**Background**

Prosthetics clinics order hands from a catalogue and fit them to forearm sockets that they build themselves. They lack an affordable right hand for adults that changes between several grips. We plan 250 a year. Clinics repair hands in-house, so a damaged finger must be replaceable with hand tools.

**Goals**

- Electrically powered fist, three-finger pinch, key grip and flat hand, chosen without help from the other hand.
- Lasting force of 10 N at each fingertip and 15 N at the thumb's tip; 75 N briefly from the four fingers together.
- Open to closed in 1.5 s, unloaded.
- A grip holds with no current.
- The closed fist carries a 20 kg bag; the palm takes a 100 N push.
- A fall may break something cheap, but not the gears.
- One button on the back of the hand, safe from accidental knocks, that survives a 20 N press.

**Constraints**

- At most 550 g.
- At most 220 mm from the wrist's inner end to the longest fingertip, and 100 mm across palm and fingers without the thumb.
- The forearm ring is given: a 32 mm bore with a groove for 4 mm locking balls 4.5 mm below its rim, and four dogs for 4 mm notches on a 40 mm circle. The socket is 58 mm across there.
- At the wrist the hand turns by hand through at least 270°, in steps of 30° or less, holds 1.5 N m, and comes off without tools.
- A four-pole coaxial plug on the wrist's axis brings 7.4 V, at most 6 A, and two muscle signals. Battery and main switch are in the socket.
- Daily wear, sweat, light rain and splashes.
- Production cost under 2,500 euros.

# The design

**What the grips ask of a knuckle**

The four grips need fingers that close separately and a thumb that both bends and swings round. A thumb set by hand would need the other hand, so both thumb motions are powered. That makes six drives.

In each finger the knuckle drives the middle joint through a link. The fingertip pad then moves about 95 to 105 mm per radian of knuckle. Ten newtons there ask for 10 × 0.105 = 1.05 N m lasting. A quarter of 75 N asks for 19 × 0.105 = 2.0 N m briefly. The thumb is 87 mm long from its axle, so 15 N asks for 1.3 N m. Closing 90° in 1.5 s means 60°/s.

**Finding room for six motors**

An adult's fingers stand about 19 mm apart, which keeps the palm well within 100 mm. A 17 mm finger root with a fork round its knuckle leaves 12 mm for the gearcase, so the motors are 12 mm in diameter. The gearmotor with enough torque is 44 mm long. It can't go into a 35 mm proximal segment, so the finger motors lie in the palm, pointing at the knuckles. The thumb is long enough to hold its own.

A screw and nut pulling a 10 mm crank would need 10 × √2 = 14 mm of stroke for 90°. The crank's lever would fall to 7 mm at both ends, and one of them is the closed fist. A worm beside the knuckle keeps its torque constant and puts the motor's shoulder only 19 mm below the axle.

**A worm that holds without current**

The worm has one start, module 0.6 and a lead angle of 4.95°, against a 20-tooth wheel at 9.5 mm between centres. With greased friction of 0.10 the friction angle is about 6.1°, so the wheel can't drive the worm. Two starts would raise the efficiency from about 0.44 to 0.6, but at 9.8° the grip would slip and need a brake. I count 0.42 with the bearings' losses.

The gearmotor gives 0.17 N m lasting and 0.25 N m at its 1.3 A limit. Times 20 and 0.42, that is 1.4 and 2.1 N m. Its 270 rpm becomes 81°/s.

At 2.1 N m the wheel pushes the worm along its axis with 2.1 / 0.00602 = 350 N. A 3 × 8 mm thrust bearing leads that into the motor's threaded nose, past the gearhead's shaft. A 5 × 9 mm ball bearing and a bush at the worm's tip take the side load. The motor's shaft drives through a loose D bore and carries torque alone. The worm is case-hardened 16MnCr5, and the wheel is stainless 420 at 52 HRC.

A 2 mm spring pin joins wheel and axle. It bears at least 2.82 kN in double shear, so it gives no earlier than at 1,410 N × 5 mm = 7 N m, or about 70 N at a fingertip. I estimate that a wheel tooth bears 8.1 N m. A slip clutch would spare the pin but finds no room in a 12 mm gearcase.

**Fingers that curl**

Knuckle, proximal segment, link and fingertip form a crossed four-bar. Over 90° at the knuckle the middle joint bends about 99°. The link runs inside the segment and carries a rubber pad on the gripping side. The three longer fingers are alike; the little finger differs only in its shorter tip.

**A thumb with two crossed axes**

A carrier holds two axles at right angles, 20 mm apart. The thumb swings 85° about the upright one and bends 60° about the other. Its flexion motor sits inside it and walks round a wheel fixed to the carrier.

The swing motor lies across the palm. A 44 mm one would come out through the shell's side, so this one is 30 mm long. It gives 0.063 × 20 × 0.42 = 0.53 N m. The thumb's weight needs only about 0.09 kg × 9.81 × 0.05 m = 0.04 N m, plus the bending of the rubber gaiter over both joints, which is still to be measured. The locked worm then carries the grip.

**Frame and skin**

An 8 mm plate of 7075-T6 fits between the finger motors behind it and the swing motor in front. A load-bearing aluminium shell with a 2 mm wall would weigh about 110 g. The plate weighs some 52 g, and 2 mm nylon shells about 40 g.

A 100 N push on the palm acts about 70 mm above the plate's foot, giving 7 N m. With 4 mm from bolt to edge, each M4 screw takes 7 / (2 × 0.004) = 875 N, or 100 MPa. Struts in the palm shell lead the push to the plate.

**Turning and releasing the wrist**

Sixteen balls in a 32 mm cage lock into the forearm's groove. A hardened race behind them holds them out. Sixteen dimples give steps of 22.5°, and four plungers of 28 to 40 N press into them on a 17.5 mm radius. The hand turns through 315°. Its last half click turns the race by 11.25°, so that each ball finds a relief and the hand pulls off. A separate release button would need its own way through the collar.

**Making 250 hands, but 1,500 worms**

The cost target decides that all six drives share one worm set, although the swing needs less. It also decides that grip force is judged from motor current, without force sensors.

- Proximal and distal segments are investment cast in A356: 1,000 of each kind of curved body a year are too many to mill. Their bores are finished afterwards.
- Gearcases, chassis, link and carrier are milled from 7075-T6. Inside corners have at least 2.2 mm radius where a 4 mm cutter must reach.
- Worms, wheels, axles, bushes and pins are turned. Those that take high contact loads are hardened.
- Shells and button are printed in PA12 powder, which spares injection moulds at 250 sets and allows bosses and lips in one piece.
- Pads and gaiter are moulded in NBR, which stands skin grease.

Motors, bearings, plungers, balls, connectors, dome switch, spring pins and screws are bought.

**Leads across moving joints**

Each motor has one 1.5 mm six-core lead. The finger leads stay in the palm and loop into their plugs. The thumb's lead crosses both of its axes under the gaiter and is tied to the chassis before its plug. Supply and muscle signals come up through the wrist's middle.

**Assembly, and changing a finger**

Each finger is built as a module: bushes, nose cap, shim, motor with worm, wheel, segment, axle, shear pin, then the tip. The thumb base, carrier, wrist and board go onto the chassis, followed by palm shell, thumb and gaiter. The finger modules, palm pad, plugs and back shell close the hand.

To change a finger, the clinic takes off the back shell with its button's plug and the self-adhesive palm pad, pulls the finger's plug and undoes two screws. A new palm pad is part of the job.

**Check against the brief**

- Grips: fist, pinch and key grip are met in range and number of drives. The flat hand is narrowly missed: the open fingers still lean 15.5° toward the palm. The knuckles must open that much further; how the segment then clears the nose cap, yet still meets it just beyond to give its drive a zero, and how the link follows, must still be drawn. The control is to be tested.
- Lasting force: met by calculation at the fingers, whose pads give at least 1.4 / 0.105 = 13 N. The thumb's tip has 1.4 / 0.087 = 16 N, less what the gaiter takes, so it is to be tested.
- 75 N from four fingers: not shown. 4 × 2.1 / 0.105 = 80 N leaves only 6% for error in the estimated efficiency of 0.42, which has to be measured. They draw 5.2 of the 6 A, so the thumb can't press fully at the same moment.
- Closing time: met, 90 / 81 = 1.1 s; from a flat hand it will be 105.5 / 81 = 1.3 s.
- Holding without current: to be tested. The worm locks only while friction stays above about 0.08.
- 20 kg: to be tested. At the middle joints it asks for 50 × 0.035 = 1.75 N m a finger, at the fingertips for about 5 N m; the shear pin holds 7. The worm's thrust bearing then takes 5 / 0.00602 = 830 N, which must be checked against its static rating.
- 100 N on the palm: to be tested; the frame's screws take 100 MPa, against about 500 for countersunk ones of class 8.8.
- Falls: missed. A tooth bears only some 15% more than the weakest pin, so a strong pin may cost a tooth, and a hard knock can dent the worm's bearings, which are then changed too. The spring pin must give way to one that surely holds the bag's 5 N m and surely shears below the tooth's 8.1; as the 8.1 is an estimate, sample wheels must be broken as well as pins to settle the pin's size, and the bag loses some reserve.
- Button: it lies below its rim; the 20 N press is to be tested.
- Mass: missed. I estimate 591 g, 41 g over. The motors alone are 5 × 24 + 17 = 137 g, the price of six drives. The 41 g must come out of the milled and cast metal, as far as the bag and the push on the palm allow, which has to be worked out; if that falls short, would the buyer accept the rest?
- Size: met, about 195 mm long and 88 mm wide.
- Forearm ring: made to the given sizes, but the cage is drawn at the bore's full 32 mm. Its play must be set, then the fit is to be tested on a ring.
- Wrist: met. It turns 304° before release, in 22.5° steps, and holds at least 4 × 28 × 0.0175 = 1.96 N m, with the plungers at their lowest force. It releases by hand.
- Supply: met; the board limits the sum to 6 A.
- Rain and sweat: to be tested. The finger joints are open and the shells leave 0.3 mm or more round the knuckles, so the soldered board needs a coat of acrylic lacquer, with its sockets masked; that isn't in the model yet. The bare 7075-T6 parts must be anodised against sweat. How long the worms last in daily wear is to be tested too.
- Finger change: met, with hand tools.
- Cost: not costed. The shared worm set, current sensing and printed shells serve it, but all parts and assembly must be priced at 250 a year before release, against the 2,500 euros.

**Leaning fingers, a strong pin and 41 grams**

The model that follows still has all three. The pin and the flat hand hold up its release, and so does the mass until it is down to 550 g or the buyer has agreed to more.

design.py (build123d, millimetres) builds the pieces and their assembly, and ends with product, the parts list, where each made piece names the folder of its shop programs. Part 1 of 3:

FILE: design.py
"""Five-finger myoelectric prosthetic hand, right side: six self-locking worm drives on a quick-disconnect wrist."""

import functools
import math
from bisect import bisect
from itertools import accumulate

from build123d import *


# A drive's own axes: x along the wheel's axle, y toward the gripping side, z from the motor to the nose.
MODULE, TEETH, PRESSURE, BACKLASH = 0.6, 20, 20, 0.06
CENTRES, WHEEL_W, WHEEL_D, THROAT_W = 9.5, 5, 13.5, 3.6  # the flanks wrap the worm over the throat's width, and let the grease in beyond it
HELIX = 4.95  # under 5 degrees the worm holds a grip without current
LEAD = round(math.pi * MODULE / math.cos(math.radians(HELIX)), 3)
WHEEL_PITCH_D = MODULE * TEETH / math.cos(math.radians(HELIX))
WORM_PITCH_D = 2 * CENTRES - WHEEL_PITCH_D
WORM_D, WORM_ROOT_D, WORM_NECK_D, WORM_TIP_D = 8.15, 5.45, 5.3, 1.95
WORM_FOOT, WORM_SHOULDER, WORM_START, WORM_END, WORM_TIP = -7.5, -4.8, -3.1, 1.8, 3.8
WORM_BORE_L, WORM_BORE_PLAY, CHIP_ROOM = 4.4, 0.1, 1  # its D bore, and the pilot hole's depth beyond it
BEARING_BORE, BEARING_D, BEARING_W, INNER_RING_D = 5, 9, 2.5, 6  # open ball bearing MR95 on the worm's foot
SHEAR_PIN_D, SHEAR_PIN_L, SHEAR_PIN_WALL, SHEAR_PIN_ANGLE = 2, 10, 0.4, 63  # it passes through two teeth that never meet the worm
MOTOR_D, MOTOR_L, SHORT_MOTOR_L, MOTOR_FLATS = 12, 44, 30, 11
MOTOR_THREAD, MOTOR_PITCH, MOTOR_THREAD_L, MOTOR_PILOT_D, MOTOR_NOSE_L = 10, 0.75, 5, BEARING_D, 8
SHAFT_D, SHAFT_FLAT, SHAFT_L = 3, 1, 7.5
THRUST_D, THRUST_H, THRUST_WASHER = 8, 3.5, 1  # thrust ball bearing F3-8M
SHIM = (2.1, 5.5, 0.3)  # leads the worm's thrust into the nose's shoulder; picked from 0.1 to 0.5 in steps of 0.05, for 0.05 to 0.1 of end play

CASE_W, CASE_FOOT, CASE_TOP, CHEEK_R = 12, -19, 3.6, 4.5
NOSE_START, NOSE_D, NOSE_ROUND, SHIM_SEAT = -5, 9, 1.8, 2.2
# Diameter, up to z: the motor's thread, its tap's run-out, its pilot and the worm's bearing, the worm, the shim, the nose cap
CASE_BORES = [(MOTOR_THREAD, -13.4), (MOTOR_THREAD - MOTOR_PITCH, -12.2), (BEARING_D, WORM_SHOULDER + 0.5), (8.4, 1.9), (SHIM[1] + 0.1, SHIM_SEAT), (3.5, CASE_TOP)]
CAP_D, CAP_H, CAP_BORE, CAP_BORE_TOP = 6, 0.9, 2, 4
SLOT_W, SLOT_FLOOR, SLOT_END, LUG_SLOT_W, LUG_FLOOR = WHEEL_W + 0.3, -7.05, -7.3, 4.3, 3.5
TAIL_Y, TAIL_END, TAIL_SCREWS = (-3.2, 2.5), -33, (-22.5, -29.5)
LUG, LUG_R = (7.5, -8.5), 3.3
FOOT_Y, FOOT_W, FOOT_SCREW = (-17.3, -13.3), 25, (9.3, -12.5)  # its screws and their key clear the stop pins

AXLE_D, FORK_GAP, FORK_W = 5, 12.9, 16.4
SPLINE_DS, SPLINE_L, FLUTES, FLUTE_D = (AXLE_D - 0.03, 6.2), 1.75, 10, 1  # in the fork's ears: the axle's small end, which passes the bushes, and its head
AXLE_THREAD_L = 4.8  # M2.5 in either end
BUSH_D, BUSH_L, BUSH_FLANGE = 6.5, 3.3, (8.4, 0.4)
PIN_D, PIN_L, LUG_PIN_L, DOWEL_D, SLEEVE_D = 3, 13.7, CASE_W + 0.1, 2, 4.6
CLEARANCE, SUNK_D = {2: 2.4, 2.5: 2.7, 3: 3.4, 4: 4.5}, {2: 4.5, 2.5: 5.6, 3: 6.9, 4: 9}  # a screw's hole and countersink, by its thread
LEAD_IN, CORNER_R = 0.3, 2.2  # a bore's chamfer; the inside corner that a 4 mm cutter leaves
RUN, SLIP, PRESS = 0.05, 0.02, 0.02  # play of a running fit (a pressed bush closes by 0.02) and of a drive's splines; interference of a press fit
FACE_BAND = 0.02  # plus or minus, on the faces of gearcases and bush flanges that set a fork's end play

# Finger: a crossed four-bar of knuckle, proximal segment, link and distal segment.
PROXIMAL_L, LINK_L, HEEL_PIN = 35, 34.8, (-4.6, -9.4)
OPEN, TRAVEL = 15.5, 90  # lean of the open proximal segment, and its travel
FINGERS = {  # knuckle axle x, y, z; splay; lean as posed
    "index": (-22.7, -10, 117.7, -1.5, 28),
    "middle": (-4.3, -12.5, 118.3, -1, 27),
    "ring": (14.7, -11.5, 114.6, 2.5, 22),
    "little": (33.4, -8.5, 112.3, 4.5, 26),
}
TONGUE_W, TONGUE_GAP, TONGUE_R, LINK_W, SLIT_W = 10, 10.4, 3.4, 4, 1.2
SPOT_FACES = [(0, FORK_W, 7), (PROXIMAL_L, PIN_L - 0.1, 4.4)]  # under the screw heads: z, width across, diameter; the middle pair seat on their pin and spare the ears
CHANNEL_W, CHANNEL_FLOOR, DISTAL_HOLES = WHEEL_W + 0.7, -7.5, [((0, 0), SLEEVE_D), (HEEL_PIN, DOWEL_D - PRESS)]

# Sculpted bodies, row by row: z, x from, x to, back y, front y, fullness of back and front (2 is an ellipse), y of the widest line.
PROXIMAL = [(-6, -8.5, 8.5, -13, 14, 4.2, 5, -2), (1, -8.5, 8.5, -13, 14, 3.9, 5, -2), (9, -7.6, 7.6, -12.8, 14, 3.5, 5, -2),
            (17, -7, 7, -12.3, 14, 3.1, 5, -2), (25, -7.3, 7.3, -11.8, 14, 3.3, 5, -2), (40, -7.5, 7.5, -11.4, 14, 3.5, 5, -2)]
PROXIMAL_SIDE = [(-15, 1.2), (-11, 1.2, 2), (-3.5, -4.6, 6), (4.6, -4.6, 4.5), (4.6, 2.8, 4.5), (0, 7, 6), (-1.6, 17, 30), (3.5, 33.8, 4), (3.5, 38.4, 3.3),
                 (-2.2, 38.4, 3.3), (-7.3, 24.8, 2.5), (-15, 24.8)]
SCOOP = (8.1, -10.8, 13.2, 5, 10.8, -3)  # centre x, y, z; radius; half length; lean
DISTAL = [(-14, -5.8, 5.8, -12.2, 6.5, 2.6, 5, -5), (-4, -6, 6, -13, 6.5, 2.5, 5, -5), (5, -6, 6, -13.3, 4, 2.4, 3.6, -5.5), (16, -5.4, 5.4, -13, -0.4, 2.2, 2.3, -6.6),
          (27, -5.9, 5.9, -12.1, 2.2, 2.2, 2.3, -5.2), (35, -5.9, 5.9, -10.8, 2.4, 2.3, 2.3, -4.2)]
DISTAL_L, HEEL = 43, ((-16, -6), (-3.2, -13.3))
DISTAL_SEAM = [(5, 7), (-1, 10.5, 4), (-7.6, 17, 8), (-7.6, 27, 30), (-6, 39.8, 4), (-14, 40.8)]  # where the pad meets the metal: y, z, radius
DISTAL_FLAT, DOWEL_RING = [(-14.2, -14), (-3.6, 5, 3.8), (9, 6), (9, -14)], (4.4, 0.5)  # the flats that the fork's ears sweep; the sunk ring round the link's pin
RIM_R, HEEL_R = 0.5, 1.5  # blends of the proximal segment's rims and of the distal segment's heel
LITTLE_CUT = 0.76  # the little finger's tip is shorter by this factor
KEY_W, KEY_H, KEY_Z = 3, 3, (20, 34)  # rib that keys the pad
LINK_BOW, LINK_EYE_R, LINK_EYES = 3.3, 2.8, [(0, PIN_D), (LINK_L, DOWEL_D + 0.05)]
LINK_PAD = [(9, -4.7, 4.7, 1.8, 9.2, 3, 3, 5), (14, -4.7, 4.7, -0.2, 10.2, 3, 3, 4), (17.5, -4.7, 4.7, -1.8, 9.4, 3, 3, 2.8)]
LINK_PAD_Z = (7.2, 22.2)

# Thumb: the carrier swings about an upright axle, and the thumb bends about the carrier's second axle.
THUMB_AXIS, CARRIER_L, CARRIER_EAR_R, FORK_DEPTH = (-20, 13, 41), 20, 5.5, 7.6
THUMB_SWING, SWING_RANGE = 15, (-10, 75)  # from straight in front of the palm toward the side
THUMB_LEAN, LEAN_RANGE = 34.5, (-15, 45)  # outward from upright
STOP_R, STOP_ANGLE, STOP_PIN_L, HORN_L = 8.2, 14, 6, 9.8  # pins in both gearcases meet the carrier's horns when the thumb is fully out
SHOULDER_ROOT, SHOULDER_SLANT = 6.4, 30  # the base's pins meet the carrier's shoulders when the thumb is fully opposed
THUMB = [(18, -10, 10, -17.4, 5.4, 2.2, 2.9, -6), (32, -10.4, 10.4, -17.4, 5.4, 2.2, 2.9, -6), (52, -10.3, 10.3, -17.4, 5.1, 2.2, 2.9, -6),
         (70, -10.1, 10.1, -17.3, 4.8, 2.3, 2.9, -6), (78, -9.5, 9.5, -13.2, 4.6, 2.4, 2.9, -3.5), (83, -9, 9, -9.5, 4.4, 2.5, 2.9, -2)]
THUMB_L, THUMB_LEAD = 87, (7.3, -8)
THUMB_SEAM = [(8, 35.5), (0.5, 36.5, 4), (-3, 47, 20), (-3, 60, 20), (-0.5, 74, 8), (-4, 80, 6), (-14, 82)]
THUMB_OVAL, THUMB_RIBS, GROOVE_W, GROOVE_DEPTH = (54.5, 20, (3.2, 7, 10.8)), (74, 76.8, 79.6, 82.4), 0.8, 0.6  # oval: z, length between centres, widths

# Palm shell. The last two columns: depth of the valleys between the knuckles, and fall of the row toward the little finger.
PALM = [(10, -29, 29, -29, 29, 2, 2, 0, 0, 0), (17, -29, 29, -29, 29, 2, 2, 0, 0, 0), (23, -30.5, 30.5, -30, 28.5, 2.2, 2.1, -1, 0, 0),
        (31, -33, 35, -32, 26, 2.5, 2.5, -2, 0, 0), (42, -35, 39, -33, 20, 2.9, 3.2, -3, 0, 0), (53, -37, 40, -33.5, 12, 3.15, 3.8, -5, 0, 0),
        (64, -39.5, 40.5, -33.5, 4.5, 3.15, 4, -6, 0, 0), (78, -42.5, 41, -33.5, 3, 3.2, 4, -7, 0.6, 0.03), (92, -41.5, 42, -33, 3, 3.3, 4, -8, 2, 0.08)]
PALM_TOP = (106, -32, 38, -19, -6, 3, 3, -11, 1.2, 0.08)
WALL, RELIEF, SHELL_GAP = 2, 1, 0.3
LIP_L, REBATE_WALL = 1.5, 0.85  # the back shell's lip lies in a rebate of the palm shell, in silicone grease
SEAM = [(-3, 5), (-3, 22, 20), (-8, 45, 30), (-8, 62, 30), (-4.5, 82, 30), (-5, 97, 15), (-12, 112)]  # between the two shells: y, z, radius
RELIEF_Z, RELIEF_RADII = 53.5, (10, 17, 23, 31.5)
RELIEF_STROKES = [(-12.9, 8.2, 96), (0, 7.6, 100), (12.9, 8.2, 94)]  # x, width, top
RELIEF_CROTCH, RELIEF_ARM_TOPS = 69, (56, 70)
BACK_SCREWS = [(-12.8, 83, 20), (22, 81, 20), (-20, 23.5, 12), (20, 23.5, 12)]  # x, z, length
SHELL_GRIP, BOSS_D, STEM_D, HEAD_ROOM = 4, 7.2, 4.8, 4.6  # an M2 screw's depth in the chassis; its boss
PALM_SCREWS, COLLAR_SCREWS, COLLAR_SCREW_Z = [(-13, 93), (22.6, 90)], (22, 68), 13.5  # x, z; angles round the collar, and height
BEAD, BEAD_D = [(-39.5, -2.2, 94), (-41.3, -2.2, 80), (-38.5, -4.4, 66), (-36, -5.5, 50), (-33.6, -3, 34), (-29.6, 4, 22), (-25.5, 13.5, 15.5)], 4.6  # the rim beside the gaiter
BUTTON_AT, BUTTON_TURN, BUTTON_TILT, BUTTON_D, BUTTON_H, BUTTON_DEPTH = (-27.8, -30.3, 66), -23, 4, 8.4, 1.5, 3  # it lies under its rim all round
KEY_T, DOME_D, DOME_Z, KEY_TRAVEL, PIP = 0.8, 5, (0.55, 0.9), 0.25, (4, 0.4)  # the switch under the button, and the pip that presses it
# The palm's pad covers all ten screw wells. Its corner stands out beside the index finger
PALM_PAD, PALM_PAD_DEPTHS = [(-38.5, 76, 4), (-4, 76, 5), (-4, 64, 5), (36.5, 64, 6), (36.5, 94.5, 4), (-2, 100.2, 30), (-38.5, 100.2, 3)], (0.4, -1.4, -2)  # seat, face and ribs, under the skin
PALM_PAD_RIBS = [*((1, 31, z) for z in (68, 72, 76)), *((-31, 31, z) for z in (80, 84, 88)), (-31, 26, 92), (-31, 2, 96)]  # x from, to; z
# Struts carry a grip from the pad to the chassis: x from, to; z from, to
PALM_STRUTS = [(-31, 25, 79.2, 81.2), (0.5, 31, 65, 67), (1.2, 3.2, 66, 80), (-30.5, -28.5, 80, 97), (-14, -12, 80, 91), (3.8, 5.8, 80, 96), (21.6, 23.6, 80, 88)]
WELL_D = 5.2  # a finger's two screws come out through the palm

# Gaiter, ring by ring from the palm to the cuff, about the thumb's upright axle: top, outer side, bottom, inner side.
GAITER = [((-7, -18, 23), (-13, -18, 3), (3, -6, -18), (17, -8, 2)),
          ((-8, -13, 26), (-18, -15, 3), (3, 0, -21), (22, -4, 2)),
          ((-8, -7, 30), (-22, -10, 3), (2, 7, -25), (28, 2, 2)),
          ((-6, -2, 29.5), (-22, -3, 2), (3, 13, -25), (27, 8, 2)),
          ((-4, 3, 24.5), (-15.5, 4, 2), (2, 16, -18), (17, 11, 2)),
          ((-1, 7, 27.5), (-20, 11, 2), (4, 22, -22), (24, 16, 2)),
          ((0, 12, 26.5), (-19, 17, 3), (4, 27, -19), (23, 21, 3)),
          ((0, 15, 21.5), (-14, 21, 4), (2, 29, -12), (14, 23, 4)),
          ((0, 19, 25.5), (-17, 26, 7), (4, 35, -13), (21, 28, 7)),
          ((0, 23, 26.5), (-16, 31, 10), (4, 40, -8), (19.5, 33, 10)),
          ((0, 26, 24.5), (-13, 34, 13), (1, 41, -2), (12.5, 35, 13)),
          ((0, 28, 27), (-13.5, 37, 16), (2, 47, 1), (15, 38, 16)),
          ((0, 30, 28), (-12.5, 41, 19), (1, 52, 11), (14, 41, 19))]
# Unfolded, each side is longer than its way from palm to cuff at any end of the thumb's ranges, so that the rubber only bends.
FLANGE_AT, FLANGE_WAY, FLANGE_RADII = (-17, 8.5, 43.5), (-4, -5, 9), (26, 37)  # the oval that bounds its flange, inside the palm shell
CUFF_Z, CUFF_SEAT, CUFF_STRETCH, GAITER_WALL = (33, 35), (31.6, 35.2), 0.3, 1.1  # the cuff is stretched into a groove round the thumb

# The hand turns in the cage from detent to detent. In its last click it turns the race until a relief lies behind each ball, and it pulls out or plugs in.
# One click back, a spring returns the race, and its lands hold the balls out in the forearm's groove.
CAGE_D, CAGE_H, BALLS, BALL_D, BALL_Z, BALL_HOLE, FIRST_BALL = 32, 10.3, 16, 4, 3.6, 4.1, 5
WRIST_RANGE, RELEASE = (-135, 180), 180 / BALLS  # the hand's turn, and the race's
CAGE_BORES, CAGE_STEP, STAKED_LIP = (26, 19.2), 7.3, (0.5, 0.55)  # a lip begins so far beyond its ball's centre, and closes so much a millimetre
STAKE_MARK = (2.5, 0.3)  # the ring that the punch sinks round each hole: radius, and its floor beyond the ball's centre
RACE_BORE, RACE_Z, BALL_RELIEF = 22, (1.4, 7.2), (5, 1.05, 5.7)  # a relief: diameter, depth, up to z
PEG_R, PEG_W, PEG_HALF, DOG, SPRING_PEG = 12, 1.8, 3, (90, 11.6), (270, 10)  # the race's two pegs: half their arc in degrees; angle and top z of each
CAGE_SLOT_W, DOG_GROOVE = 3.2, (2.4, 1.4)  # the pegs' slots in the cage; width and depth of the dog's groove in the platform
SPRING_D, SPRING_WIRE, SPRING_COILS, SPRING_FREE, SPRING_L = 2.6, 0.3, 8, 9.5, 7  # 1.8 N locked, 3.5 N released
INDEX_D, INDEX_BORE, INDEX_T, NOTCH_D, NOTCHES = 40, 30, 2.2, 4, 4  # the forearm's dogs enter the notches
HUB_D, HUB_FLANGE, HUB_PLAY, HUB_Z, SOCKET_D, SOCKET_L = 21.5, (25.5, 1), 0.06, (0.3, 11.4), 9, 9
HUB_SCREWS, HUB_SCREW_R, HUB_SCREW_SEAT = 6, 7.5, (4.7, 5.3)  # a head's counterbore: diameter, up to z
DETENT_R, DETENT_D, PLUNGER_ANGLES = 17.5, 2.6, (0, 45, 135, 180)  # 4 x 32 N on 45 degree flanks hold 2.2 N m before friction
PLATFORM_D, PLATFORM_Z, PLATFORM_BORE, CHASSIS_BOLT_X = 53.2, (10.4, 15.4), 7, 16  # the bolts pass between the board's screws and the back's
PLATFORM_POCKETS = [[(-7.8, 14.2, 2.2), (4.5, 14.2, 2.2), (6.5, 24.6, 2.2), (-10.5, 23.8, 2.2)], [(-20.5, -14.2, 2.2), (20.5, -14.2, 2.2), (8, -24.3, 10), (-8, -24.3, 10)]]
PLATFORM_FLOOR = 1.2

CHASSIS_Y, CHASSIS_THREAD_L = (-11.5, -3.5), 8.5
CHASSIS = [(-23.5, PLATFORM_Z[1]), (23.5, PLATFORM_Z[1]), (23.5, 24, 5), (28, 32, 5), (28, 55, 5), (34, 70, 5), (36.5, 78, 5), (36.5, 95, 3), (12, 99.5, 5), (-31, 101, 3),
           (-31, 78, 5), (-26, 62, 5), (-26, 27, 5), (-23.5, 22, 5)]
CHASSIS_WINDOWS = [(-21.5, 0.5, 57, 79), (4, 24.5, 57, 77), (5.5, 24, 31, 53.5), (-20, -4.5, 35.5, 46.5), (-8.5, 8.5, 10, 26.5)]  # x from, to; z from, to
# Thinned for weight: x from, to; z from, to; depth. The three upright bars keep their full depth: 500 N across the fingers bends them to 270 MPa
BACK_RELIEF = (-20, -4.5, 29, 60), 2.5
CRADLE_W, CRADLE_FLOOR, SCREW_POCKET_W = CASE_W + 0.1, 2.5, 10  # the floor is what a knuckle screw's head bears on
BOARD_Y, BOARD_T, SPACER_L = -14.5, 1.2, 3
BOARD = [(-15.4, 16.2, 1), (15.4, 16.2, 1), (15.4, 27.6, 1), (27, 27.6, 1), (27, 37.6, 1), (31.5, 37.6, 1), (31.5, 46, 1), (-25.6, 46, 1), (-25.6, 27.6, 1), (-15.4, 27.6, 1)]
BOARD_SCREWS = [(-12, 19.6), (12, 19.6), (3.1, 41.5)]
MOTOR_SOCKETS = {"index": (-20.4, 41.5), "middle": (-4.7, 41.5), "ring": (10.9, 41.5), "little": (20.8, 41.5), "thumb": (-21, 33.8, 90), "swing": (22.9, 33.7, -90)}  # x, z; turn, if side entry
KEY_SOCKET, WRIST_SOCKET = (-12.55, 41.5), (0, 21.4)
SOCKET_BODIES = {6: (8, 5.2, 4.4), 2: (4, 4.25, 2.9)}  # by poles: width, length along the plug, thickness; Molex Pico-Clasp and JST SH
SOCKET_BACK, SOCKET_FOOT, PLUG_GRIP = -1.8, 1.1, 1.5  # from a footprint's origin to its socket's back and underside; how far a plug stands out
LEAD_D, TIE_Z = 1.5, 60.3  # a motor's lead, and where the thumb's is tied to the chassis
FINGER_LEADS = {  # each loops under the back shell into its plug: points and headings
    "index": [((-10, -24, 44), (0.1, -0.8, -1)), ((-16.5, -28, 40.5), (-1, 0.3, 0.1))],
    "middle": [((-14, -19, 47), (-1, -1, -0.5)), ((-13, -27, 45), (1, -0.6, -0.6))],
    "ring": [((1, -21, 41.5), (-0.4, -0.8, -1)), ((5.5, -27.5, 38.5), (1, -0.2, 0.3))],
    "little": [((21.5, -22.5, 34.5), (-0.7, 0.2, -1)), ((11.5, -26.5, 35), (-0.1, -0.5, 1))],
}

BALL_PLUNGER_D = 6  # thread, M
BALL_PLUNGER_L = 14  # body length, without the nose
BALL_PLUNGER_NOSE = 3.5  # ball diameter
BALL_PLUNGER_S = 1  # stroke; the nose stands out as far
BALL_PLUNGER_SLOT = 1  # screwdriver slot's width
BALL_PLUNGER_DEEP = 1  # depth of the slot
DOWEL_L = 10  # length over all
DOWEL_C = 0.35  # length of the lead chamfer, 15 degrees


def sin(degrees):
    return math.sin(math.radians(degrees))


def cos(degrees):
    return math.cos(math.radians(degrees))


UP = (Align.CENTER, Align.CENTER, Align.MIN)
DOWN = (Align.CENTER, Align.CENTER, Align.MAX)
FORWARD = (Align.CENTER, Align.MIN, Align.CENTER)


def outline(plane, corners):
    """A sketch of straight sides through corners (u, v), rounded where a corner has a radius as well."""
    with BuildSketch(plane) as sketch:
        area = sum(a[0] * b[1] - a[1] * b[0] for a, b in zip(corners, [*corners[1:], corners[0]]))
        Polygon(*[c[:2] for c in corners][:: 1 if area > 0 else -1], align=None)
        for u, v, radius in (c for c in corners if len(c) > 2):
            fillet(sketch.vertices().sort_by_distance((u, v, 0))[0], radius)
    return sketch.sketch


def slab(corners, width):
    """A side view (y, z), given a width about x = 0."""
    with BuildPart() as part:
        extrude(outline(Plane.YZ, corners), width / 2, both=True)
    return part.part


def turned(corners):
    """A half section (radius, z), revolved about z."""
    with BuildPart() as part:
        revolve(outline(Plane.XZ, corners), Axis.Z)
    return part.part


def chamfered_hole(d, length):
    """A hole along z with a lead-in at either end."""
    r, end = d / 2, length / 2
    return turned([(0, -end), (r + LEAD_IN, -end), (r, LEAD_IN - end), (r, end - LEAD_IN), (r + LEAD_IN, end), (0, end)])


def polar(radius, count, first=0.0):
    return [(radius * cos(first + 360 * k / count), radius * sin(first + 360 * k / count)) for k in range(count)]


def spline(plane, d):
    """The fluted hole in which a fork's ear takes the axle's torque."""
    with BuildSketch(plane) as sketch:
        Circle(d / 2)
        with Locations(*polar(d / 2, FLUTES)):
            Circle(FLUTE_D / 2, mode=Mode.SUBTRACT)
    return sketch.sketch


def across(y=0.0, z=0.0):
    """The plane of a pivot that lies along x."""
    return Plane((0, y, z), x_dir=(0, 0, 1), z_dir=(1, 0, 0))


def even(rows, count):
    """Rows at even steps, on curves that pass through the given ones and never overshoot them."""
    steps = [math.hypot(b[0] - a[0], max(abs(v - u) for u, v in zip(a[1:5], b[1:5]))) for a, b in zip(rows, rows[1:])]
    rates = [[(v - u) / h for u, v in zip(a, b)] for a, b, h in zip(rows, rows[1:], steps)]
    slopes = [rates[0], *([2 * p * q / (p + q) if p * q > 0 else 0 for p, q in zip(a, b)] for a, b in zip(rates, rates[1:])), rates[-1]]
    run, out = [0, *accumulate(steps)], []
    for i in range(count):
        k = min(bisect(run, s := i * run[-1] / (count - 1)), len(steps)) - 1
        t, h = (s - run[k]) / steps[k], steps[k]
        out.append([(1 + 2 * t) * (1 - t) ** 2 * a + t * (1 - t) ** 2 * h * p + t * t * (3 - 2 * t) * b + t * t * (t - 1) * h * q
                    for a, b, p, q in zip(rows[k], rows[k + 1], slopes[k], slopes[k + 1])])
    return out


def dome(row, top):
    """Rows that round a body off, from its last full row to a small flat top."""
    return [(row[0] + (top[0] - row[0]) * sin(a) / sin(80), *(u + (v - u) * (1 - cos(a)) / (1 - cos(80)) for u, v in zip(row[1:], top[1:]))) for a in range(16, 81, 16)]


def tip(row, z, wide=0.17, thick=0.17):
    """Rows that close a body at z."""
    _, x0, x1, y0, y1, back, front, mid = row
    return dome(row, (z, x0 * wide, x1 * wide, mid + (y0 - mid) * thick, mid + (y1 - mid) * thick, back, front, mid))


def ring(points):
    """A smooth closed curve through the points."""
    way = (points[1] - points[-1]) * (2 / 3) - (points[2] - points[-2]) / 12
    return Wire([Edge.make_spline([*points, points[0]], [way, way], parameters=list(range(len(points) + 1)), scale=False)])


def section(count, z, x0, x1, y0, y1, back, front, mid, valley=0.0, fall=0.0):
    """One row as a closed curve through count points."""
    first, pitch, fine = FINGERS["index"][0], (FINGERS["little"][0] - FINGERS["index"][0]) / 3, []
    for a in (70 + k / 2 for k in range(721)):
        power, depth = (front, y1 - mid) if sin(a) > 0 else (back, y0 - mid)
        x = (x0 + x1) / 2 + (x1 - x0) / 2 * math.copysign(abs(cos(a)) ** (2 / power), cos(a))
        dip = valley * sin(180 * (x - first) / pitch) ** 2 * (sin(a) < 0 < x - first < 3 * pitch)
        fine.append(Vector(x, mid + depth * abs(sin(a)) ** (2 / power) + dip, z - fall * x))
    run = [0, *accumulate((b - a).length for a, b in zip(fine, fine[1:]))]
    spots = [(bisect(run, s := run[-1] * k / count) - 1, s) for k in range(count)]
    return ring([fine[i] + (fine[i + 1] - fine[i]) * ((s - run[i]) / (run[i + 1] - run[i])) for i, s in spots])


def body(rows, around=20, along=20):
    """A smooth solid along z through the rows."""
    return Solid.make_loft([section(around, *row) for row in even(rows, along)])


# ---------------------------------------------------------------- worm drives


def barrel_section():
    radius, drop, length = CASE_W / 2, (CASE_W - NOSE_D) / 2, CASE_TOP - NOSE_START
    with BuildSketch(Plane.XZ.offset(CENTRES)) as half:
        with BuildLine():
            Polyline((radius, NOSE_START), (radius, CASE_FOOT), (0, CASE_FOOT), (0, CASE_TOP), (NOSE_D / 2, CASE_TOP))
            RadiusArc((NOSE_D / 2, CASE_TOP), (radius, NOSE_START), (length**2 + drop**2) / (2 * drop))
        make_face()
        fillet(half.vertices().sort_by_distance((NOSE_D / 2, CASE_TOP, 0))[0], NOSE_ROUND)
    return half.sketch


def barrel():
    """The round back of a gearcase, with its nose; the flanks run straight on to the cheeks."""
    with BuildPart() as part:
        revolve(barrel_section(), Axis((0, -CENTRES, 0), (0, 0, -1)), 90)
        extrude(barrel_section(), CENTRES - CHEEK_R, dir=(0, 1, 0))
        mirror(about=Plane.YZ)
    return part.part


def case_side(back, lug=False, tail=True):
    """Side view of a gearcase from y = back: the cheeks round the axle, the link's lug, and the tail that it is screwed on by."""
    front = [(CHEEK_R, LUG[1] + LUG_R, 2.2), (LUG[0], LUG[1] + LUG_R), (LUG[0], LUG[1] - LUG_R), (TAIL_Y[1], LUG[1] - LUG_R, 2.2)] if lug else [(CHEEK_R, -2, 4), (TAIL_Y[1], -6, 4)]
    end = [(TAIL_Y[1], TAIL_END, 0.5), (TAIL_Y[0], TAIL_END, 0.5), (TAIL_Y[0], CASE_FOOT)] if tail else [(TAIL_Y[1], CASE_FOOT)]
    with BuildSketch(Plane.YZ) as sketch:
        add(outline(Plane.XY, [(back, CASE_FOOT), (back, CASE_TOP), (0, CASE_TOP), (CHEEK_R, 0), *front, *end]))
        Circle(CHEEK_R)
        if lug:
            with Locations(LUG):
                Circle(LUG_R)
    return sketch.sketch


@functools.cache
def case_room():
    """The bore for motor, bearings, worm and nose cap; the wheel's slot; the seats of the bushes."""
    with BuildPart() as part:
        with Locations((0, -CENTRES, CASE_FOOT)):
            for d, top in CASE_BORES:
                Cylinder(d / 2, top - CASE_FOOT, align=UP)
            Cone(MOTOR_THREAD / 2 + LEAD_IN, MOTOR_THREAD / 2, LEAD_IN, align=UP)
        with BuildSketch(Plane.XZ.offset(-SLOT_FLOOR)):
            SlotCenterToCenter(-2 * SLOT_END, SLOT_W, rotation=90)
        extrude(amount=-20)
        add(across() * chamfered_hole(BUSH_D, CASE_W))
    return part.part


def stop_pin(limit):
    """Where (y, z) a gearcase carries its stop pins, for the limit of the thumb's lean or swing."""
    return -STOP_R * sin(90 - limit - STOP_ANGLE), -STOP_R * cos(90 - limit - STOP_ANGLE)


def gearcase(lug):
    with BuildPart() as part:
        extrude(case_side(-CHEEK_R, lug), CASE_W / 2, both=True)
        add(barrel())
        add(case_room(), mode=Mode.SUBTRACT)
        with Locations(*[Plane.XZ.shift_origin((0, 0, z)) for z in TAIL_SCREWS]):
            Cylinder(2.5 / 2, CASE_W, mode=Mode.SUBTRACT)  # M2.5
        if lug:
            with Locations((0, LUG_FLOOR, LUG[1])):
                Box(LUG_SLOT_W, 10, 20, align=(Align.CENTER, Align.MIN, Align.CENTER), mode=Mode.SUBTRACT)
            add(across(*LUG) * chamfered_hole(PIN_D, CASE_W), mode=Mode.SUBTRACT)
        else:
            add(across(*stop_pin(LEAN_RANGE[1])) * chamfered_hole(DOWEL_D - PRESS, CASE_W), mode=Mode.SUBTRACT)
    return part.part


def make_knuckle():
    return gearcase(lug=True)


def make_thumb_case():
    return gearcase(lug=False)


def base_foot(play=0.0):
    half, low, high = FOOT_W / 2 + play, CASE_FOOT - play, CASE_TOP + play
    return [(-half, low, 3.2), (half, low, 3.2), (half, high, 3.2), (-half, high, 3.2)]


def make_thumb_base():
    with BuildPart() as part:
        extrude(case_side(FOOT_Y[1], tail=False), CASE_W / 2, both=True)
        extrude(outline(Plane.XZ.offset(-FOOT_Y[1]), base_foot()), FOOT_Y[1] - FOOT_Y[0])
        add(case_room(), mode=Mode.SUBTRACT)
        with Locations(*[Plane.XZ.shift_origin((side * FOOT_SCREW[0], 0, FOOT_SCREW[1])) for side in (-1, 1)]):
            Cylinder(CLEARANCE[3] / 2, 40, mode=Mode.SUBTRACT)
        add(across(*stop_pin(SWING_RANGE[1])) * chamfered_hole(DOWEL_D - PRESS, CASE_W), mode=Mode.SUBTRACT)
    return part.part


def nose_cap_section():
    """A closed bush in the gearcase's nose, for the worm's tip. It ends short of the shim, and takes no thrust."""
    foot, seat, top = SHIM_SEAT + 0.1, (CASE_BORES[-1][0] + PRESS) / 2, CASE_TOP + CAP_H
    return [(CAP_BORE / 2, foot), (seat - 0.15, foot), (seat, foot + 0.3), (seat, CASE_TOP), (CAP_D / 2, CASE_TOP), (CAP_D / 2, top, 0.7), (0, top), (0, CAP_BORE_TOP),
            (CAP_BORE / 2, CAP_BORE_TOP)]


def make_nose_cap():
    return turned(nose_cap_section())


def worm_blank(grinding=0.0):
    """Both ends of the thread are bevelled at its flank angle, so that it leaves no feather edge."""
    r, neck, end = WORM_D / 2, WORM_NECK_D / 2, WORM_TIP_D / 2 + grinding
    shoulder, journal = INNER_RING_D / 2, BEARING_BORE / 2 + grinding
    upper, lower = (round((r - root) * math.tan(math.radians(PRESSURE)), 2) for root in (neck, shoulder))
    return [(0, WORM_TIP), (end - 0.2, WORM_TIP), (end, WORM_TIP - 0.2), (end, WORM_END), (neck, WORM_END), (r, WORM_END - upper), (r, WORM_START + lower), (shoulder, WORM_START),
            (shoulder, WORM_SHOULDER), (journal, WORM_SHOULDER), (journal, WORM_FOOT + 0.2), (journal - 0.2, WORM_FOOT), (0, WORM_FOOT)]


def worm_gap(d):
    """Width of the worm's groove at a diameter."""
    return LEAD / 2 + (d - WORM_PITCH_D) * math.tan(math.radians(PRESSURE))


def shaft_section(plane, play):
    """The motor shaft's D, with play on its diameter."""
    with BuildSketch(plane) as sketch:
        Circle((SHAFT_D + play) / 2)
        with Locations((SHAFT_FLAT + play / 2, 0)):
            Rectangle(SHAFT_D, SHAFT_D, align=(Align.MIN, Align.CENTER), mode=Mode.SUBTRACT)
    return sketch.sketch


def worm_pilot():
    """Centre (x) and diameter of the largest hole inside the D."""
    return (SHAFT_FLAT - SHAFT_D / 2) / 2, SHAFT_FLAT + SHAFT_D / 2


def make_worm():  # one start, right hand
    """It runs in its ball bearing and the nose cap. The shaft's D drives it, and takes neither thrust nor side load."""
    low, high = WORM_ROOT_D, WORM_D + 0.4
    flanks = [(d / 2, LEAD / 4 + side * worm_gap(d) / 2) for d, side in ((low, -1), (high, -1), (high, 1), (low, 1))]
    with BuildPart() as groove:
        with BuildLine() as path:
            Helix(LEAD, LEAD, low / 2, center=(0, 0, LEAD / 4))
        sweep(outline(Plane.XZ, flanks), path.line, is_frenet=True)
    with BuildPart() as part:
        add(turned(worm_blank()))
        for turn in range(-4, 2):
            add(Pos(0, 0, turn * LEAD) * groove.part, mode=Mode.SUBTRACT)
        extrude(shaft_section(Plane.XY.offset(WORM_FOOT), WORM_BORE_PLAY), WORM_BORE_L, mode=Mode.SUBTRACT)
        x, d = worm_pilot()
        with Locations((x, 0, WORM_FOOT)):
            add(turned([(0, 0), (d / 2, 0), (d / 2, WORM_BORE_L + CHIP_ROOM), (0, WORM_BORE_L + CHIP_ROOM + 0.3 * d)]), mode=Mode.SUBTRACT)
    return part.part


def wheel_throat():
    """Radius and half width of the hollow that the wheel's rim has for the worm."""
    radius = WORM_PITCH_D / 2 - MODULE
    return radius, math.sqrt(radius**2 - (CENTRES - WHEEL_D / 2) ** 2)


def throat_rise(z):
    """How far the worm's thread has drawn back from the wheel, at z from the wheel's middle."""
    return math.hypot(WORM_PITCH_D / 2, min(abs(z), THROAT_W / 2)) - WORM_PITCH_D / 2


def tooth_gap(z):
    """A gap of the wheel at z: each flank is the involute that rolls on the worm's section there."""
    pitch, worm, rise = WHEEL_PITCH_D / 2, WORM_PITCH_D / 2, LEAD / (2 * math.pi)
    reach, radii, flanks = worm + throat_rise(z), [pitch - 1.25 * MODULE + (2.6 * MODULE + throat_rise(z)) * k / 5 for k in range(6)], []
    for side in (-1, 1):
        slope = math.tan(math.radians(PRESSURE)) * worm / reach + side * rise * z / reach**2
        involute = lambda r: math.tan(a := math.acos(min(pitch / math.hypot(1, slope) / r, 1))) - a
        edge = (rise * math.atan(z / worm) + side * (LEAD - worm_gap(2 * reach) + BACKLASH) / 2) / pitch
        flanks.append([(r * math.cos(a := edge + side * (involute(r) - involute(pitch))), r * math.sin(a)) for r in radii])
    with BuildSketch(Plane.XY.offset(z)) as gap:
        with BuildLine():
            for flank in flanks:
                Spline(*flank)
            for end in (0, -1):
                Line(flanks[0][end], flanks[1][end])
        make_face()
    return gap.sketch


def shear_pin_place():
    """Across wheel and axle, in their own axes."""
    return Plane((0, 0, 0), x_dir=(0, 0, 1), z_dir=(cos(SHEAR_PIN_ANGLE), sin(SHEAR_PIN_ANGLE), 0)).location


def make_worm_wheel():
    """Throated, so that each tooth bears along a line round the worm."""
    with BuildPart() as gap:
        loft([tooth_gap(k * THROAT_W / 4) for k in range(-2, 3)])
        for side in (-1, 1):
            loft([tooth_gap(side * width / 2) for width in (THROAT_W, WHEEL_W + 0.1)])
    with BuildPart() as part:
        Cylinder(WHEEL_D / 2, WHEEL_W)
        Torus(CENTRES, wheel_throat()[0], mode=Mode.SUBTRACT)
        with PolarLocations(0, TEETH):
            add(gap.part, mode=Mode.SUBTRACT)
        add(chamfered_hole(AXLE_D - RUN + SLIP, WHEEL_W), mode=Mode.SUBTRACT)
        with Locations(shear_pin_place()):
            Cylinder(SHEAR_PIN_D / 2, WHEEL_D + 1, mode=Mode.SUBTRACT)
    return part.part


def make_shear_pin():
    r, bore, end = SHEAR_PIN_D / 2 + PRESS, SHEAR_PIN_D / 2 - SHEAR_PIN_WALL, SHEAR_PIN_L / 2
    with BuildPart() as part:
        add(turned([(bore, end), (r - 0.2, end), (r, end - 0.4), (r, 0.4 - end), (r - 0.2, -end), (bore, -end)]))
        Box(0.2, SHEAR_PIN_D, SHEAR_PIN_L, align=(Align.CENTER, Align.MIN, Align.CENTER), mode=Mode.SUBTRACT)
    return part.part


def pin_section(d, length, bore):
    r, end = (d - RUN) / 2, length / 2
    return [(bore / 2, end), (r - 0.2, end), (r, end - 0.3), (r, 0.3 - end), (r - 0.2, -end), (bore / 2, -end)]


def axle_blank(grinding=0.0):
    """From the small end to the head."""
    r, head, end = (AXLE_D - RUN) / 2 + grinding, (SPLINE_DS[1] - SLIP) / 2 + grinding, FORK_W / 2
    return [(0, -end), (r - 0.15, -end), (r, 0.15 - end), (r, end - SPLINE_L), (head, end - SPLINE_L), (head, end), (0, end)]


def make_axle():
    """Round through both bushes and the wheel; only its ends are fluted, for the fork."""
    with BuildPart() as part:
        add(turned(axle_blank()))
        for side, d in zip((-1, 1), SPLINE_DS):
            end = Plane((0, 0, side * FORK_W / 2), x_dir=(1, 0, 0), z_dir=(0, 0, side))
            with Locations(end), Locations(*polar(d / 2, FLUTES)):
                Cylinder((FLUTE_D + RUN) / 2, SPLINE_L + RUN, align=DOWN, mode=Mode.SUBTRACT)
            add(end * blind_thread(2.5, 0.45, AXLE_THREAD_L), mode=Mode.SUBTRACT)
        with Locations(shear_pin_place()):
            Cylinder(SHEAR_PIN_D / 2, WHEEL_D, mode=Mode.SUBTRACT)
    return part.part


def make_pivot_pin():  # M1.6 through
    return turned(pin_section(PIN_D, PIN_L, 1.6))


def make_lug_pin():  # M1.6 through
    return turned(pin_section(PIN_D, LUG_PIN_L, 1.6))


def axle_bush_section():
    r, (flange, thick) = (BUSH_D + PRESS) / 2, BUSH_FLANGE
    return [(AXLE_D / 2, thick - LEAD_IN), (AXLE_D / 2 + LEAD_IN, thick), (flange / 2, thick), (flange / 2, 0), (r, 0), (r, 0.4 - BUSH_L), (r - 0.2, -BUSH_L), (AXLE_D / 2, -BUSH_L)]


def make_axle_bush():
    return turned(axle_bush_section())


def pivot_bush_section():
    return pin_section(SLEEVE_D + PRESS + RUN, TONGUE_GAP - 0.1, PIN_D)


def make_pivot_bush():
    return turned(pivot_bush_section())


def make_gearmotor(length=MOTOR_L):
    """Pilot and threaded nose, planetary gearhead with spanner flats, coreless motor and encoder; the shoulder is at z = 0."""
    with BuildPart() as part:
        Cylinder(MOTOR_D / 2, length, align=DOWN)
        Cylinder(MOTOR_THREAD / 2, MOTOR_THREAD_L, align=UP)
        Cylinder((MOTOR_PILOT_D - SLIP) / 2, MOTOR_NOSE_L, align=UP)
        chamfer([part.edges().sort_by(Axis.Z)[k] for k in (0, -1)], LEAD_IN)
        with Locations((0, 0, -11)), GridLocations(MOTOR_FLATS + 2, 0, 2, 1):
            Box(2, MOTOR_D, 4, mode=Mode.SUBTRACT)
        with Locations((0, 0, -15), (0, 0, 4 - length)):
            Torus(MOTOR_D / 2, 0.25, mode=Mode.SUBTRACT)
        Cylinder(SHAFT_D / 2 + RUN, MOTOR_NOSE_L, align=UP, mode=Mode.SUBTRACT)
    return part.part


def make_motor_shaft():
    with BuildPart() as part:
        Cylinder((SHAFT_D - 0.01) / 2, MOTOR_NOSE_L + SHAFT_L, align=UP)
        chamfer(part.edges().sort_by(Axis.Z)[-1], 0.3)
        with Locations((SHAFT_FLAT, 0, MOTOR_NOSE_L + THRUST_H - LEAD_IN)):
            Box(SHAFT_D, SHAFT_D, SHAFT_L, align=(Align.MIN, Align.CENTER, Align.MIN), mode=Mode.SUBTRACT)
    return part.part


def make_thrust_bearing():
    """Housing washer with the caged balls."""
    bore, r, top = SHAFT_D / 2 + 0.1, THRUST_D / 2, THRUST_H - THRUST_WASHER
    return turned([(bore, 0), (r, 0), (r, THRUST_WASHER), (r - 0.4, THRUST_WASHER), (r - 0.4, top, 0.6), (bore, top, 0.6)])


def make_thrust_washer():
    return turned([(SHAFT_D / 2, 0), (THRUST_D / 2 - 0.1, 0), (THRUST_D / 2 - 0.1, THRUST_WASHER), (SHAFT_D / 2, THRUST_WASHER)])


def make_worm_bearing():
    """Outer ring with the caged balls. It slides in the gearcase, and leaves the thrust to thrust bearing and shim."""
    cage, r = INNER_RING_D / 2 + RUN, BEARING_D / 2
    half = [(cage, 0.3), (r - 0.6, 0.3), (r - 0.6, 0), (r, 0, 0.15)]
    return turned([*half, *((u, BEARING_W - z, *corner) for u, z, *corner in half[::-1])])


def make_bearing_ring():
    """A push fit on the worm's journal, shut in between its shoulder and the thrust bearing."""
    bore, r = BEARING_BORE / 2, INNER_RING_D / 2
    return turned([(bore, 0, 0.15), (r, 0), (r, BEARING_W), (bore, BEARING_W, 0.15)])


def make_shim():
    bore, d, thick = SHIM
    return turned([(bore / 2, 0), (d / 2, 0), (d / 2, -thick), (bore / 2, -thick)])


def make_screw(d, length, head, high, drive, sunk=False):
    """A screw with its bearing face at z = 0 (its top, if sunk); drive is a hexagon's width, or "cross"."""
    top = 0 if sunk else high
    crown = [(d / 2, -high), (head / 2, 0)] if sunk else [(d / 2, 0), (head / 2, 0), (head / 2, high, min(0.7 * high, 0.1 * head))] if high else [(d / 2, 0)]
    with BuildPart() as part:
        add(turned([(0, -length), (0.38 * d, -length), (d / 2, 0.12 * d - length), *crown, (0, top)]))
        with BuildSketch(Plane.XY.offset(top)):
            if drive == "cross":
                Rectangle(0.75 * head, 0.6)
                Rectangle(0.6, 0.75 * head)
            else:
                RegularPolygon(drive / 2, 6, major_radius=False)
        extrude(amount=-0.55 * (high or d), mode=Mode.SUBTRACT)
    return part.part


# ---------------------------------------------------------------- fingers


def proximal_hollow():
    """The room inside the proximal segment, open toward the palm: knuckle fork, wheel pocket, link channel, pad bed and middle fork."""
    with BuildPart() as channel:
        add(slab([(CHANNEL_FLOOR, 0), (CHANNEL_FLOOR, 16, 20), (-9, 26), (8, 26), (8, 0)], CHANNEL_W))
        fillet([edge for edge in channel.edges() if edge.center().Y < CHANNEL_FLOOR / 2 and abs(edge.center().X) > 1], 0.6)
    return [slab([(-16, -8), (-16, 1.4), (-12.8, 1.4), (-2.2, 5.1, 4), (8, 6.4), (8, -8)], FORK_GAP),
            channel.part,
            slab([(8, 8), (-1, 8), (-4.4, 16, 8), (-6.2, 24), (8, 24)], TONGUE_GAP - 0.6),
            slab([(-16, 42), (-16, 24.4), (-10, 24.4), (-7, 21.6, 2), (8, 21.6), (8, 42)], TONGUE_GAP)]


@functools.cache
def proximal_skin():
    x, y, z, radius, length, lean = SCOOP
    with BuildPart() as scoop:
        with BuildSketch(Plane.XZ):
            Ellipse(radius, length)
            split(bisect_by=Plane.YZ)
        revolve(axis=Axis.Z)
    with BuildPart() as part:
        add(body(PROXIMAL, 28, 12))
        add(slab(PROXIMAL_SIDE, 30), mode=Mode.INTERSECT)
        fillet(part.faces().sort_by(SortBy.AREA)[-1].edges(), RIM_R)
        for side in (-1, 1):
            add(Pos(side * x, y, z) * Rot(0, side * lean, 90 - 90 * side) * scoop.part, mode=Mode.SUBTRACT)
    return part.part


def make_proximal():
    with BuildPart() as part:
        add(proximal_skin())
        for room in proximal_hollow():
            add(room, mode=Mode.SUBTRACT)
        for side, d in zip((-1, 1), SPLINE_DS):
            extrude(spline(across(), d), side * FORK_W, mode=Mode.SUBTRACT)
        with Locations(across(0, PROXIMAL_L)):
            Cylinder(PIN_D / 2, FORK_W, mode=Mode.SUBTRACT)
        for side in (-1, 1):
            for z, width, d in SPOT_FACES:
                with Locations(Plane((side * width / 2, 0, z), z_dir=(side, 0, 0))):
                    Cylinder(d / 2, 2, align=UP, mode=Mode.SUBTRACT)
    return part.part


def shortened(z, cut):
    return z * cut if z > 0 else z


@functools.cache
def fingertip(cut):
    return body([(shortened(z, cut), *rest) for z, *rest in [*DISTAL, *tip(DISTAL[-1], DISTAL_L)]], 16, 32)


def pad_side(cut):
    """All that lies on the pad's side of the seam, less the rib that keys it."""
    seam = [(y, shortened(z, cut), *(r * cut for r in radius)) for y, z, *radius in DISTAL_SEAM]
    low, high, face = KEY_Z[0] * cut, KEY_Z[1] * cut, DISTAL_SEAM[3][0] + KEY_H
    with BuildPart() as part:
        add(slab([*seam, (-40, seam[-1][1]), (-40, 80), (40, 80), (40, seam[0][1])], 80))
        add(slab([(-9, low), (face, low, 1), (face, high, 1), (-9, high)], KEY_W), mode=Mode.SUBTRACT)
    return part.part


def heel_slot():
    return slab([(-16, -16), (-16, -4.2), (-8, -4.2, 2), (-3, 3, 2), (8, 4), (8, -16)], LUG_SLOT_W + 0.3)


@functools.cache
def distal_skin(cut):
    (y0, z0), (y1, z1) = HEEL
    with BuildPart() as part:
        add(fingertip(cut))
        split(bisect_by=Plane((0, y0, z0), z_dir=(0, z0 - z1, y1 - y0)))
        fillet(part.edges().sort_by_distance((0, y0, z0))[0], HEEL_R)
        add(pad_side(cut), mode=Mode.SUBTRACT)
        add(slab([HEEL[0], (*HEEL[1], 2.6), (TONGUE_R, -1.3, 3.4), (TONGUE_R, 1.5, 3.4), (1, 5, 4), (1.5, 12), (9, 12), (9, -18), (-16, -18)], 20), mode=Mode.SUBTRACT)
        for side in (-1, 1):
            extrude(outline(Plane.YZ.offset(side * TONGUE_W / 2), DISTAL_FLAT), side * 3, mode=Mode.SUBTRACT)
            with Locations(across(*HEEL_PIN).offset(side * TONGUE_W / 2)):
                Cylinder(DOWEL_RING[0] / 2, 2 * DOWEL_RING[1], mode=Mode.SUBTRACT)
    return part.part


def distal_core(cut):
    """A cored pocket that lightens the casting"""
    with BuildPart() as part:
        extrude(outline(Plane.XY.offset(-16), [(-1.9, -11.2, 1.5), (1.9, -11.2, 1.5), (1.9, -4.8, 1.5), (-1.9, -4.8, 1.5)]), 16 + 11.5 * cut)
        fillet(part.faces().sort_by(Axis.Z)[-1].edges(), 1)
    return part.part


def make_distal(cut=1):
    with BuildPart() as part:
        add(distal_skin(cut))
        add([heel_slot(), distal_core(cut)], mode=Mode.SUBTRACT)
        for at, d in DISTAL_HOLES:
            with Locations(across(*at)):
                Cylinder(d / 2, FORK_W, mode=Mode.SUBTRACT)
    return part.part


def make_tip_pad(cut=1):
    with BuildPart() as part:
        add(fingertip(cut))
        add(pad_side(cut), mode=Mode.INTERSECT)
    return part.part


def make_little_distal():
    return make_distal(LITTLE_CUT)


def make_little_tip_pad():
    return make_tip_pad(LITTLE_CUT)


def link_side():
    """The link bows round the worm wheel, and its head fills the back of the middle joint."""
    r, bow = LINK_EYE_R, LINK_BOW
    return [(-r, -r, r - 0.1), (r - 0.6, -r, r - 0.1), (bow + 2.2, 8.5, 12), (1.8, 22, 30), (2.3, LINK_L + 2.4, 2.3), (-3.6, LINK_L + 7, 1), (-6.6, LINK_L + 3, 2), (-1.9, LINK_L - 1.4, 3),
            (-1.8, 22, 30), (bow - 1.6, 8, 7), (-r, 1.2, r - 0.1)]


def link_slit():
    """Centre (y, z) and diameter of the saw cut in the link's head."""
    return (-12.6, LINK_L + 4.8), 16


def make_link():
    with BuildPart() as part:
        add(slab(link_side(), LINK_W))
        for z, d in LINK_EYES:
            with Locations(across(0, z)):
                Cylinder(d / 2, LINK_W, mode=Mode.SUBTRACT)
        at, d = link_slit()
        with Locations(across(*at)):
            Cylinder(d / 2, SLIT_W, mode=Mode.SUBTRACT)
    return part.part


@functools.cache
def link_pad_body():
    return body([*tip(LINK_PAD[0], LINK_PAD_Z[0], 0.6, 0.6)[::-1], *LINK_PAD, *tip(LINK_PAD[-1], LINK_PAD_Z[1], 0.5, 0.3)], 16, 18)


def link_pad_groove():
    """The pad sits astride the link."""
    return slab([(-20, -LINK_EYE_R), link_side()[1][:2], *link_side()[2:4], link_side()[4][:2], (-20, LINK_L)], LINK_W)


def make_link_pad():
    with BuildPart() as part:
        add(link_pad_body())
        add(link_pad_groove(), mode=Mode.SUBTRACT)
    return part.part

# ---------------------------------------------------------------- thumb


def carrier_ear():
    """An ear of either fork, about its axle; v runs toward the web. A stop pin travels between its horn and its shoulder."""
    r, half, far = CARRIER_EAR_R, FORK_W / 2, STOP_ANGLE + SWING_RANGE[1] - SWING_RANGE[0]
    face = round(STOP_R * sin(STOP_ANGLE) - DOWEL_D / 2, 2)
    root, edge = ((u, round((DOWEL_D / 2 + (u - STOP_R * sin(far)) * sin(SHOULDER_SLANT)) / cos(SHOULDER_SLANT) - STOP_R * cos(far), 2)) for u in (SHOULDER_ROOT, half))
    return [(-3, -HORN_L, 2.5), (face, -HORN_L, 0.5), (face, -r, CORNER_R), (r - 1, -r, 1.5), (*root, CORNER_R), edge, (half, CARRIER_L / 2),
            (-half, CARRIER_L / 2), (-half, FORK_DEPTH)]


def carrier_gap():
    return [(-FORK_GAP / 2, -10), (FORK_GAP / 2, -10), (FORK_GAP / 2, FORK_DEPTH, 2.2), (-FORK_GAP / 2, FORK_DEPTH, 2.2)]


def make_carrier():  # two crossed forks
    with BuildPart() as part:
        for plane in (Plane.XY, Plane((0, CARRIER_L, 0), x_dir=(0, 0, 1), z_dir=(1, 0, 0))):
            extrude(outline(plane, carrier_ear()), FORK_W / 2, both=True)
            extrude(outline(plane * Rot(0, 90, 0), carrier_gap()), FORK_W, both=True, mode=Mode.SUBTRACT)
            for side, d in zip((-1, 1), SPLINE_DS):
                extrude(spline(Plane(plane.origin, (0, 1, 0), plane.z_dir), d), side * FORK_W, mode=Mode.SUBTRACT)
    return part.part


@functools.cache
def thumb_body(under=0.0):
    rows = [(z, x0 + under, x1 - under, y0 + under, y1 - under, *rest) for z, x0, x1, y0, y1, *rest in THUMB]
    return body([*rows, *tip(rows[-1], THUMB_L - under, 0.65, 0.25)], 20, 36)


def thumb_pad_side():
    with BuildPart() as part:
        add(slab([*THUMB_SEAM, (-50, THUMB_SEAM[-1][1]), (-50, 130), (50, 130), (50, THUMB_SEAM[0][1])], 90))
        add(slab([(-8, 30), (2, 30), (2, 79, 1.5), (-8, 79)], 11), mode=Mode.SUBTRACT)  # the rib that keys the pad
    return part.part


def make_thumb_shell():
    r = CASE_W / 2 + SHELL_GAP
    with BuildPart() as room:  # for the gearcase, the motor and its lead
        with BuildSketch():
            with Locations((0, -CENTRES)):
                Circle(r)
            with Locations((5, THUMB_LEAD[1])):
                SlotCenterToCenter(2 * (THUMB_LEAD[0] - 5), 2.6)
        extrude(amount=MOTOR_L - CASE_FOOT + 7, dir=(0, 0, 1))
        with Locations((0, -CENTRES, 0)):
            Box(2 * r, CENTRES + TAIL_Y[1], SHELL_GAP - TAIL_END, align=(Align.CENTER, Align.MIN, Align.MIN))
    with BuildPart() as groove:
        with Locations((0, 0, CUFF_SEAT[0])):
            Box(50, 50, CUFF_SEAT[1] - CUFF_SEAT[0], align=UP)
        add(thumb_body(GROOVE_DEPTH), mode=Mode.SUBTRACT)
    with BuildPart() as part:
        add(thumb_body())
        add(thumb_pad_side(), mode=Mode.SUBTRACT)
        add([room.part, groove.part], mode=Mode.SUBTRACT)
        with Locations(*[Plane((0, THUMB[0][4] - 0.3, -z), z_dir=(0, 1, 0)) for z in TAIL_SCREWS]):
            CounterSinkHole(CLEARANCE[2.5] / 2, SUNK_D[2.5] / 2, 4, 90)
    return part.part


@functools.cache
def thumb_grooves():
    """Three ovals along the gripping face and four arcs across the tip."""
    z, length, widths = THUMB_OVAL
    with BuildPart() as part:
        with BuildSketch(Plane.XZ.offset(-1)):
            with Locations((0, z)):
                for width in widths[::-1]:
                    SlotCenterToCenter(length, width + GROOVE_W, rotation=90)
                    SlotCenterToCenter(length, width - GROOVE_W, rotation=90, mode=Mode.SUBTRACT)
            for k, top in enumerate(THUMB_RIBS):
                half = 5 + 0.8 * min(k, 2)
                SlotArc(Edge.make_three_point_arc((-half, top - 0.8), (0, top), (half, top - 0.8)), GROOVE_W)
        extrude(amount=-8)
        add(thumb_body(GROOVE_DEPTH), mode=Mode.SUBTRACT)
    return part.part


def make_thumb_pad():
    with BuildPart() as part:
        add(thumb_body())
        add(thumb_pad_side(), mode=Mode.INTERSECT)
        add(thumb_grooves(), mode=Mode.SUBTRACT)
    return part.part


def gaiter_rings():
    """Points round each fold of the gaiter, with two rings blended in between."""
    angles, folds = range(-70, 290, 20), []
    for top, outer, bottom, inner in ([(carrier_place() * Pos(p)).position for p in row] for row in GAITER):
        centre, saddle = (top + outer + bottom + inner) / 4, (top + bottom - outer - inner) / 4 * bool(folds)
        folds.append([centre + (top - bottom) / 2 * cos(a) + (outer - inner) / 2 * sin(a) + saddle * cos(2 * a) for a in angles])
    _, _, half, y0, y1, back, front, mid = THUMB[1]
    grow = GAITER_WALL - CUFF_STRETCH - GROOVE_DEPTH  # the cuff grips the thumb, and rolls back to bare its screws
    full = lambda v, a: math.copysign(abs(v) ** (2 / (front if cos(a) > 0 else back)), v)
    cuff = [((half + grow) * full(sin(a), a), mid + ((y1 - mid if cos(a) > 0 else mid - y0) + grow) * full(cos(a), a)) for a in angles]
    folds += [[(thumb_place() * Pos(x, y, z)).position for x, y in cuff] for z in CUFF_Z]
    folds = [[2 * p - q for p, q in zip(*folds[:2])], *folds, [2 * q - p for p, q in zip(*folds[-2:])]]
    blend = lambda a, b, c, d, t: b + (c - a) * (t / 2) + (a - b * 2.5 + c * 2 - d / 2) * t**2 + ((b - c) * 1.5 + (d - a) / 2) * t**3
    return [[blend(*four, k / 3) for four in zip(*folds[i : i + 4])] for i in range(len(folds) - 3) for k in range(3)] + [folds[-2]]


@functools.cache
def gaiter_body(under=0.0):
    """The gaiter's outside, from within the palm to the cuff; with under, the room inside it."""
    grid, rings = gaiter_rings(), []
    for i, row in enumerate(grid):
        before, after = grid[max(i - 1, 0)], grid[min(i + 1, len(grid) - 1)]
        axis, end = (row[6] - row[0]).cross(row[12] - row[0]).normalized(), (after is row) - (before is row)
        axis *= math.copysign(1, axis.dot(sum(after, Vector()) - sum(before, Vector())))
        normals = [(axis if end else after[k] - before[k]).cross(row[(k + 1) % len(row)] - row[k - 1]).normalized() for k in range(len(row))]
        rings.append(ring([p + (axis * end - n) * under for p, n in zip(row, normals)]))
    return Solid.make_loft(rings)


def flange_bounds(stock=0.0):
    """An oval round the palm's opening, cut off above the wrist's platform."""
    with BuildPart() as oval:
        with BuildSketch(Plane.XZ):
            Ellipse(*(radius + stock for radius in FLANGE_RADII))
            split(bisect_by=Plane.YZ)
        revolve(axis=Axis.Z)
    with BuildPart() as part:
        add(Plane(FLANGE_AT, z_dir=FLANGE_WAY) * oval.part)
        split(bisect_by=Plane.XY.offset(PLATFORM_Z[1] + SHELL_GAP))
    return part.part


def gaiter_flange():
    """Bonded inside the palm shell: a pull on the gaiter draws it against the wall."""
    with BuildPart() as part:
        add(flange_bounds())
        add(palm_body(WALL), mode=Mode.INTERSECT)
    return part.part


def make_gaiter():
    with BuildPart() as part:
        add([gaiter_body(), gaiter_flange()])
        add(gaiter_body(GAITER_WALL), mode=Mode.SUBTRACT)
        add(palm_body(WALL + GAITER_WALL), mode=Mode.SUBTRACT)
    return part.part


# ---------------------------------------------------------------- palm


@functools.cache
def palm_body(under=0.0):
    """The palm's outside, or what lies a depth under it."""
    rows = []
    for k, row in enumerate(PALM):
        a, b = PALM[max(k - 1, 0)], PALM[min(k + 1, len(PALM) - 1)]
        inward = [way * under * math.hypot(1, (b[i] - a[i]) / (b[0] - a[0]) * (k > 1)) for i, way in zip(range(1, 5), (1, -1, 1, -1))]
        rows.append((row[0] - (k == 0) * under, *(v + d for v, d in zip(row[1:5], inward)), *row[5:]))
    z, x0, x1, *rest = PALM_TOP
    return body([*rows, *dome(rows[-1], (z - under, x0 + under / 4, x1 - under / 4, *rest))], 60, 32)
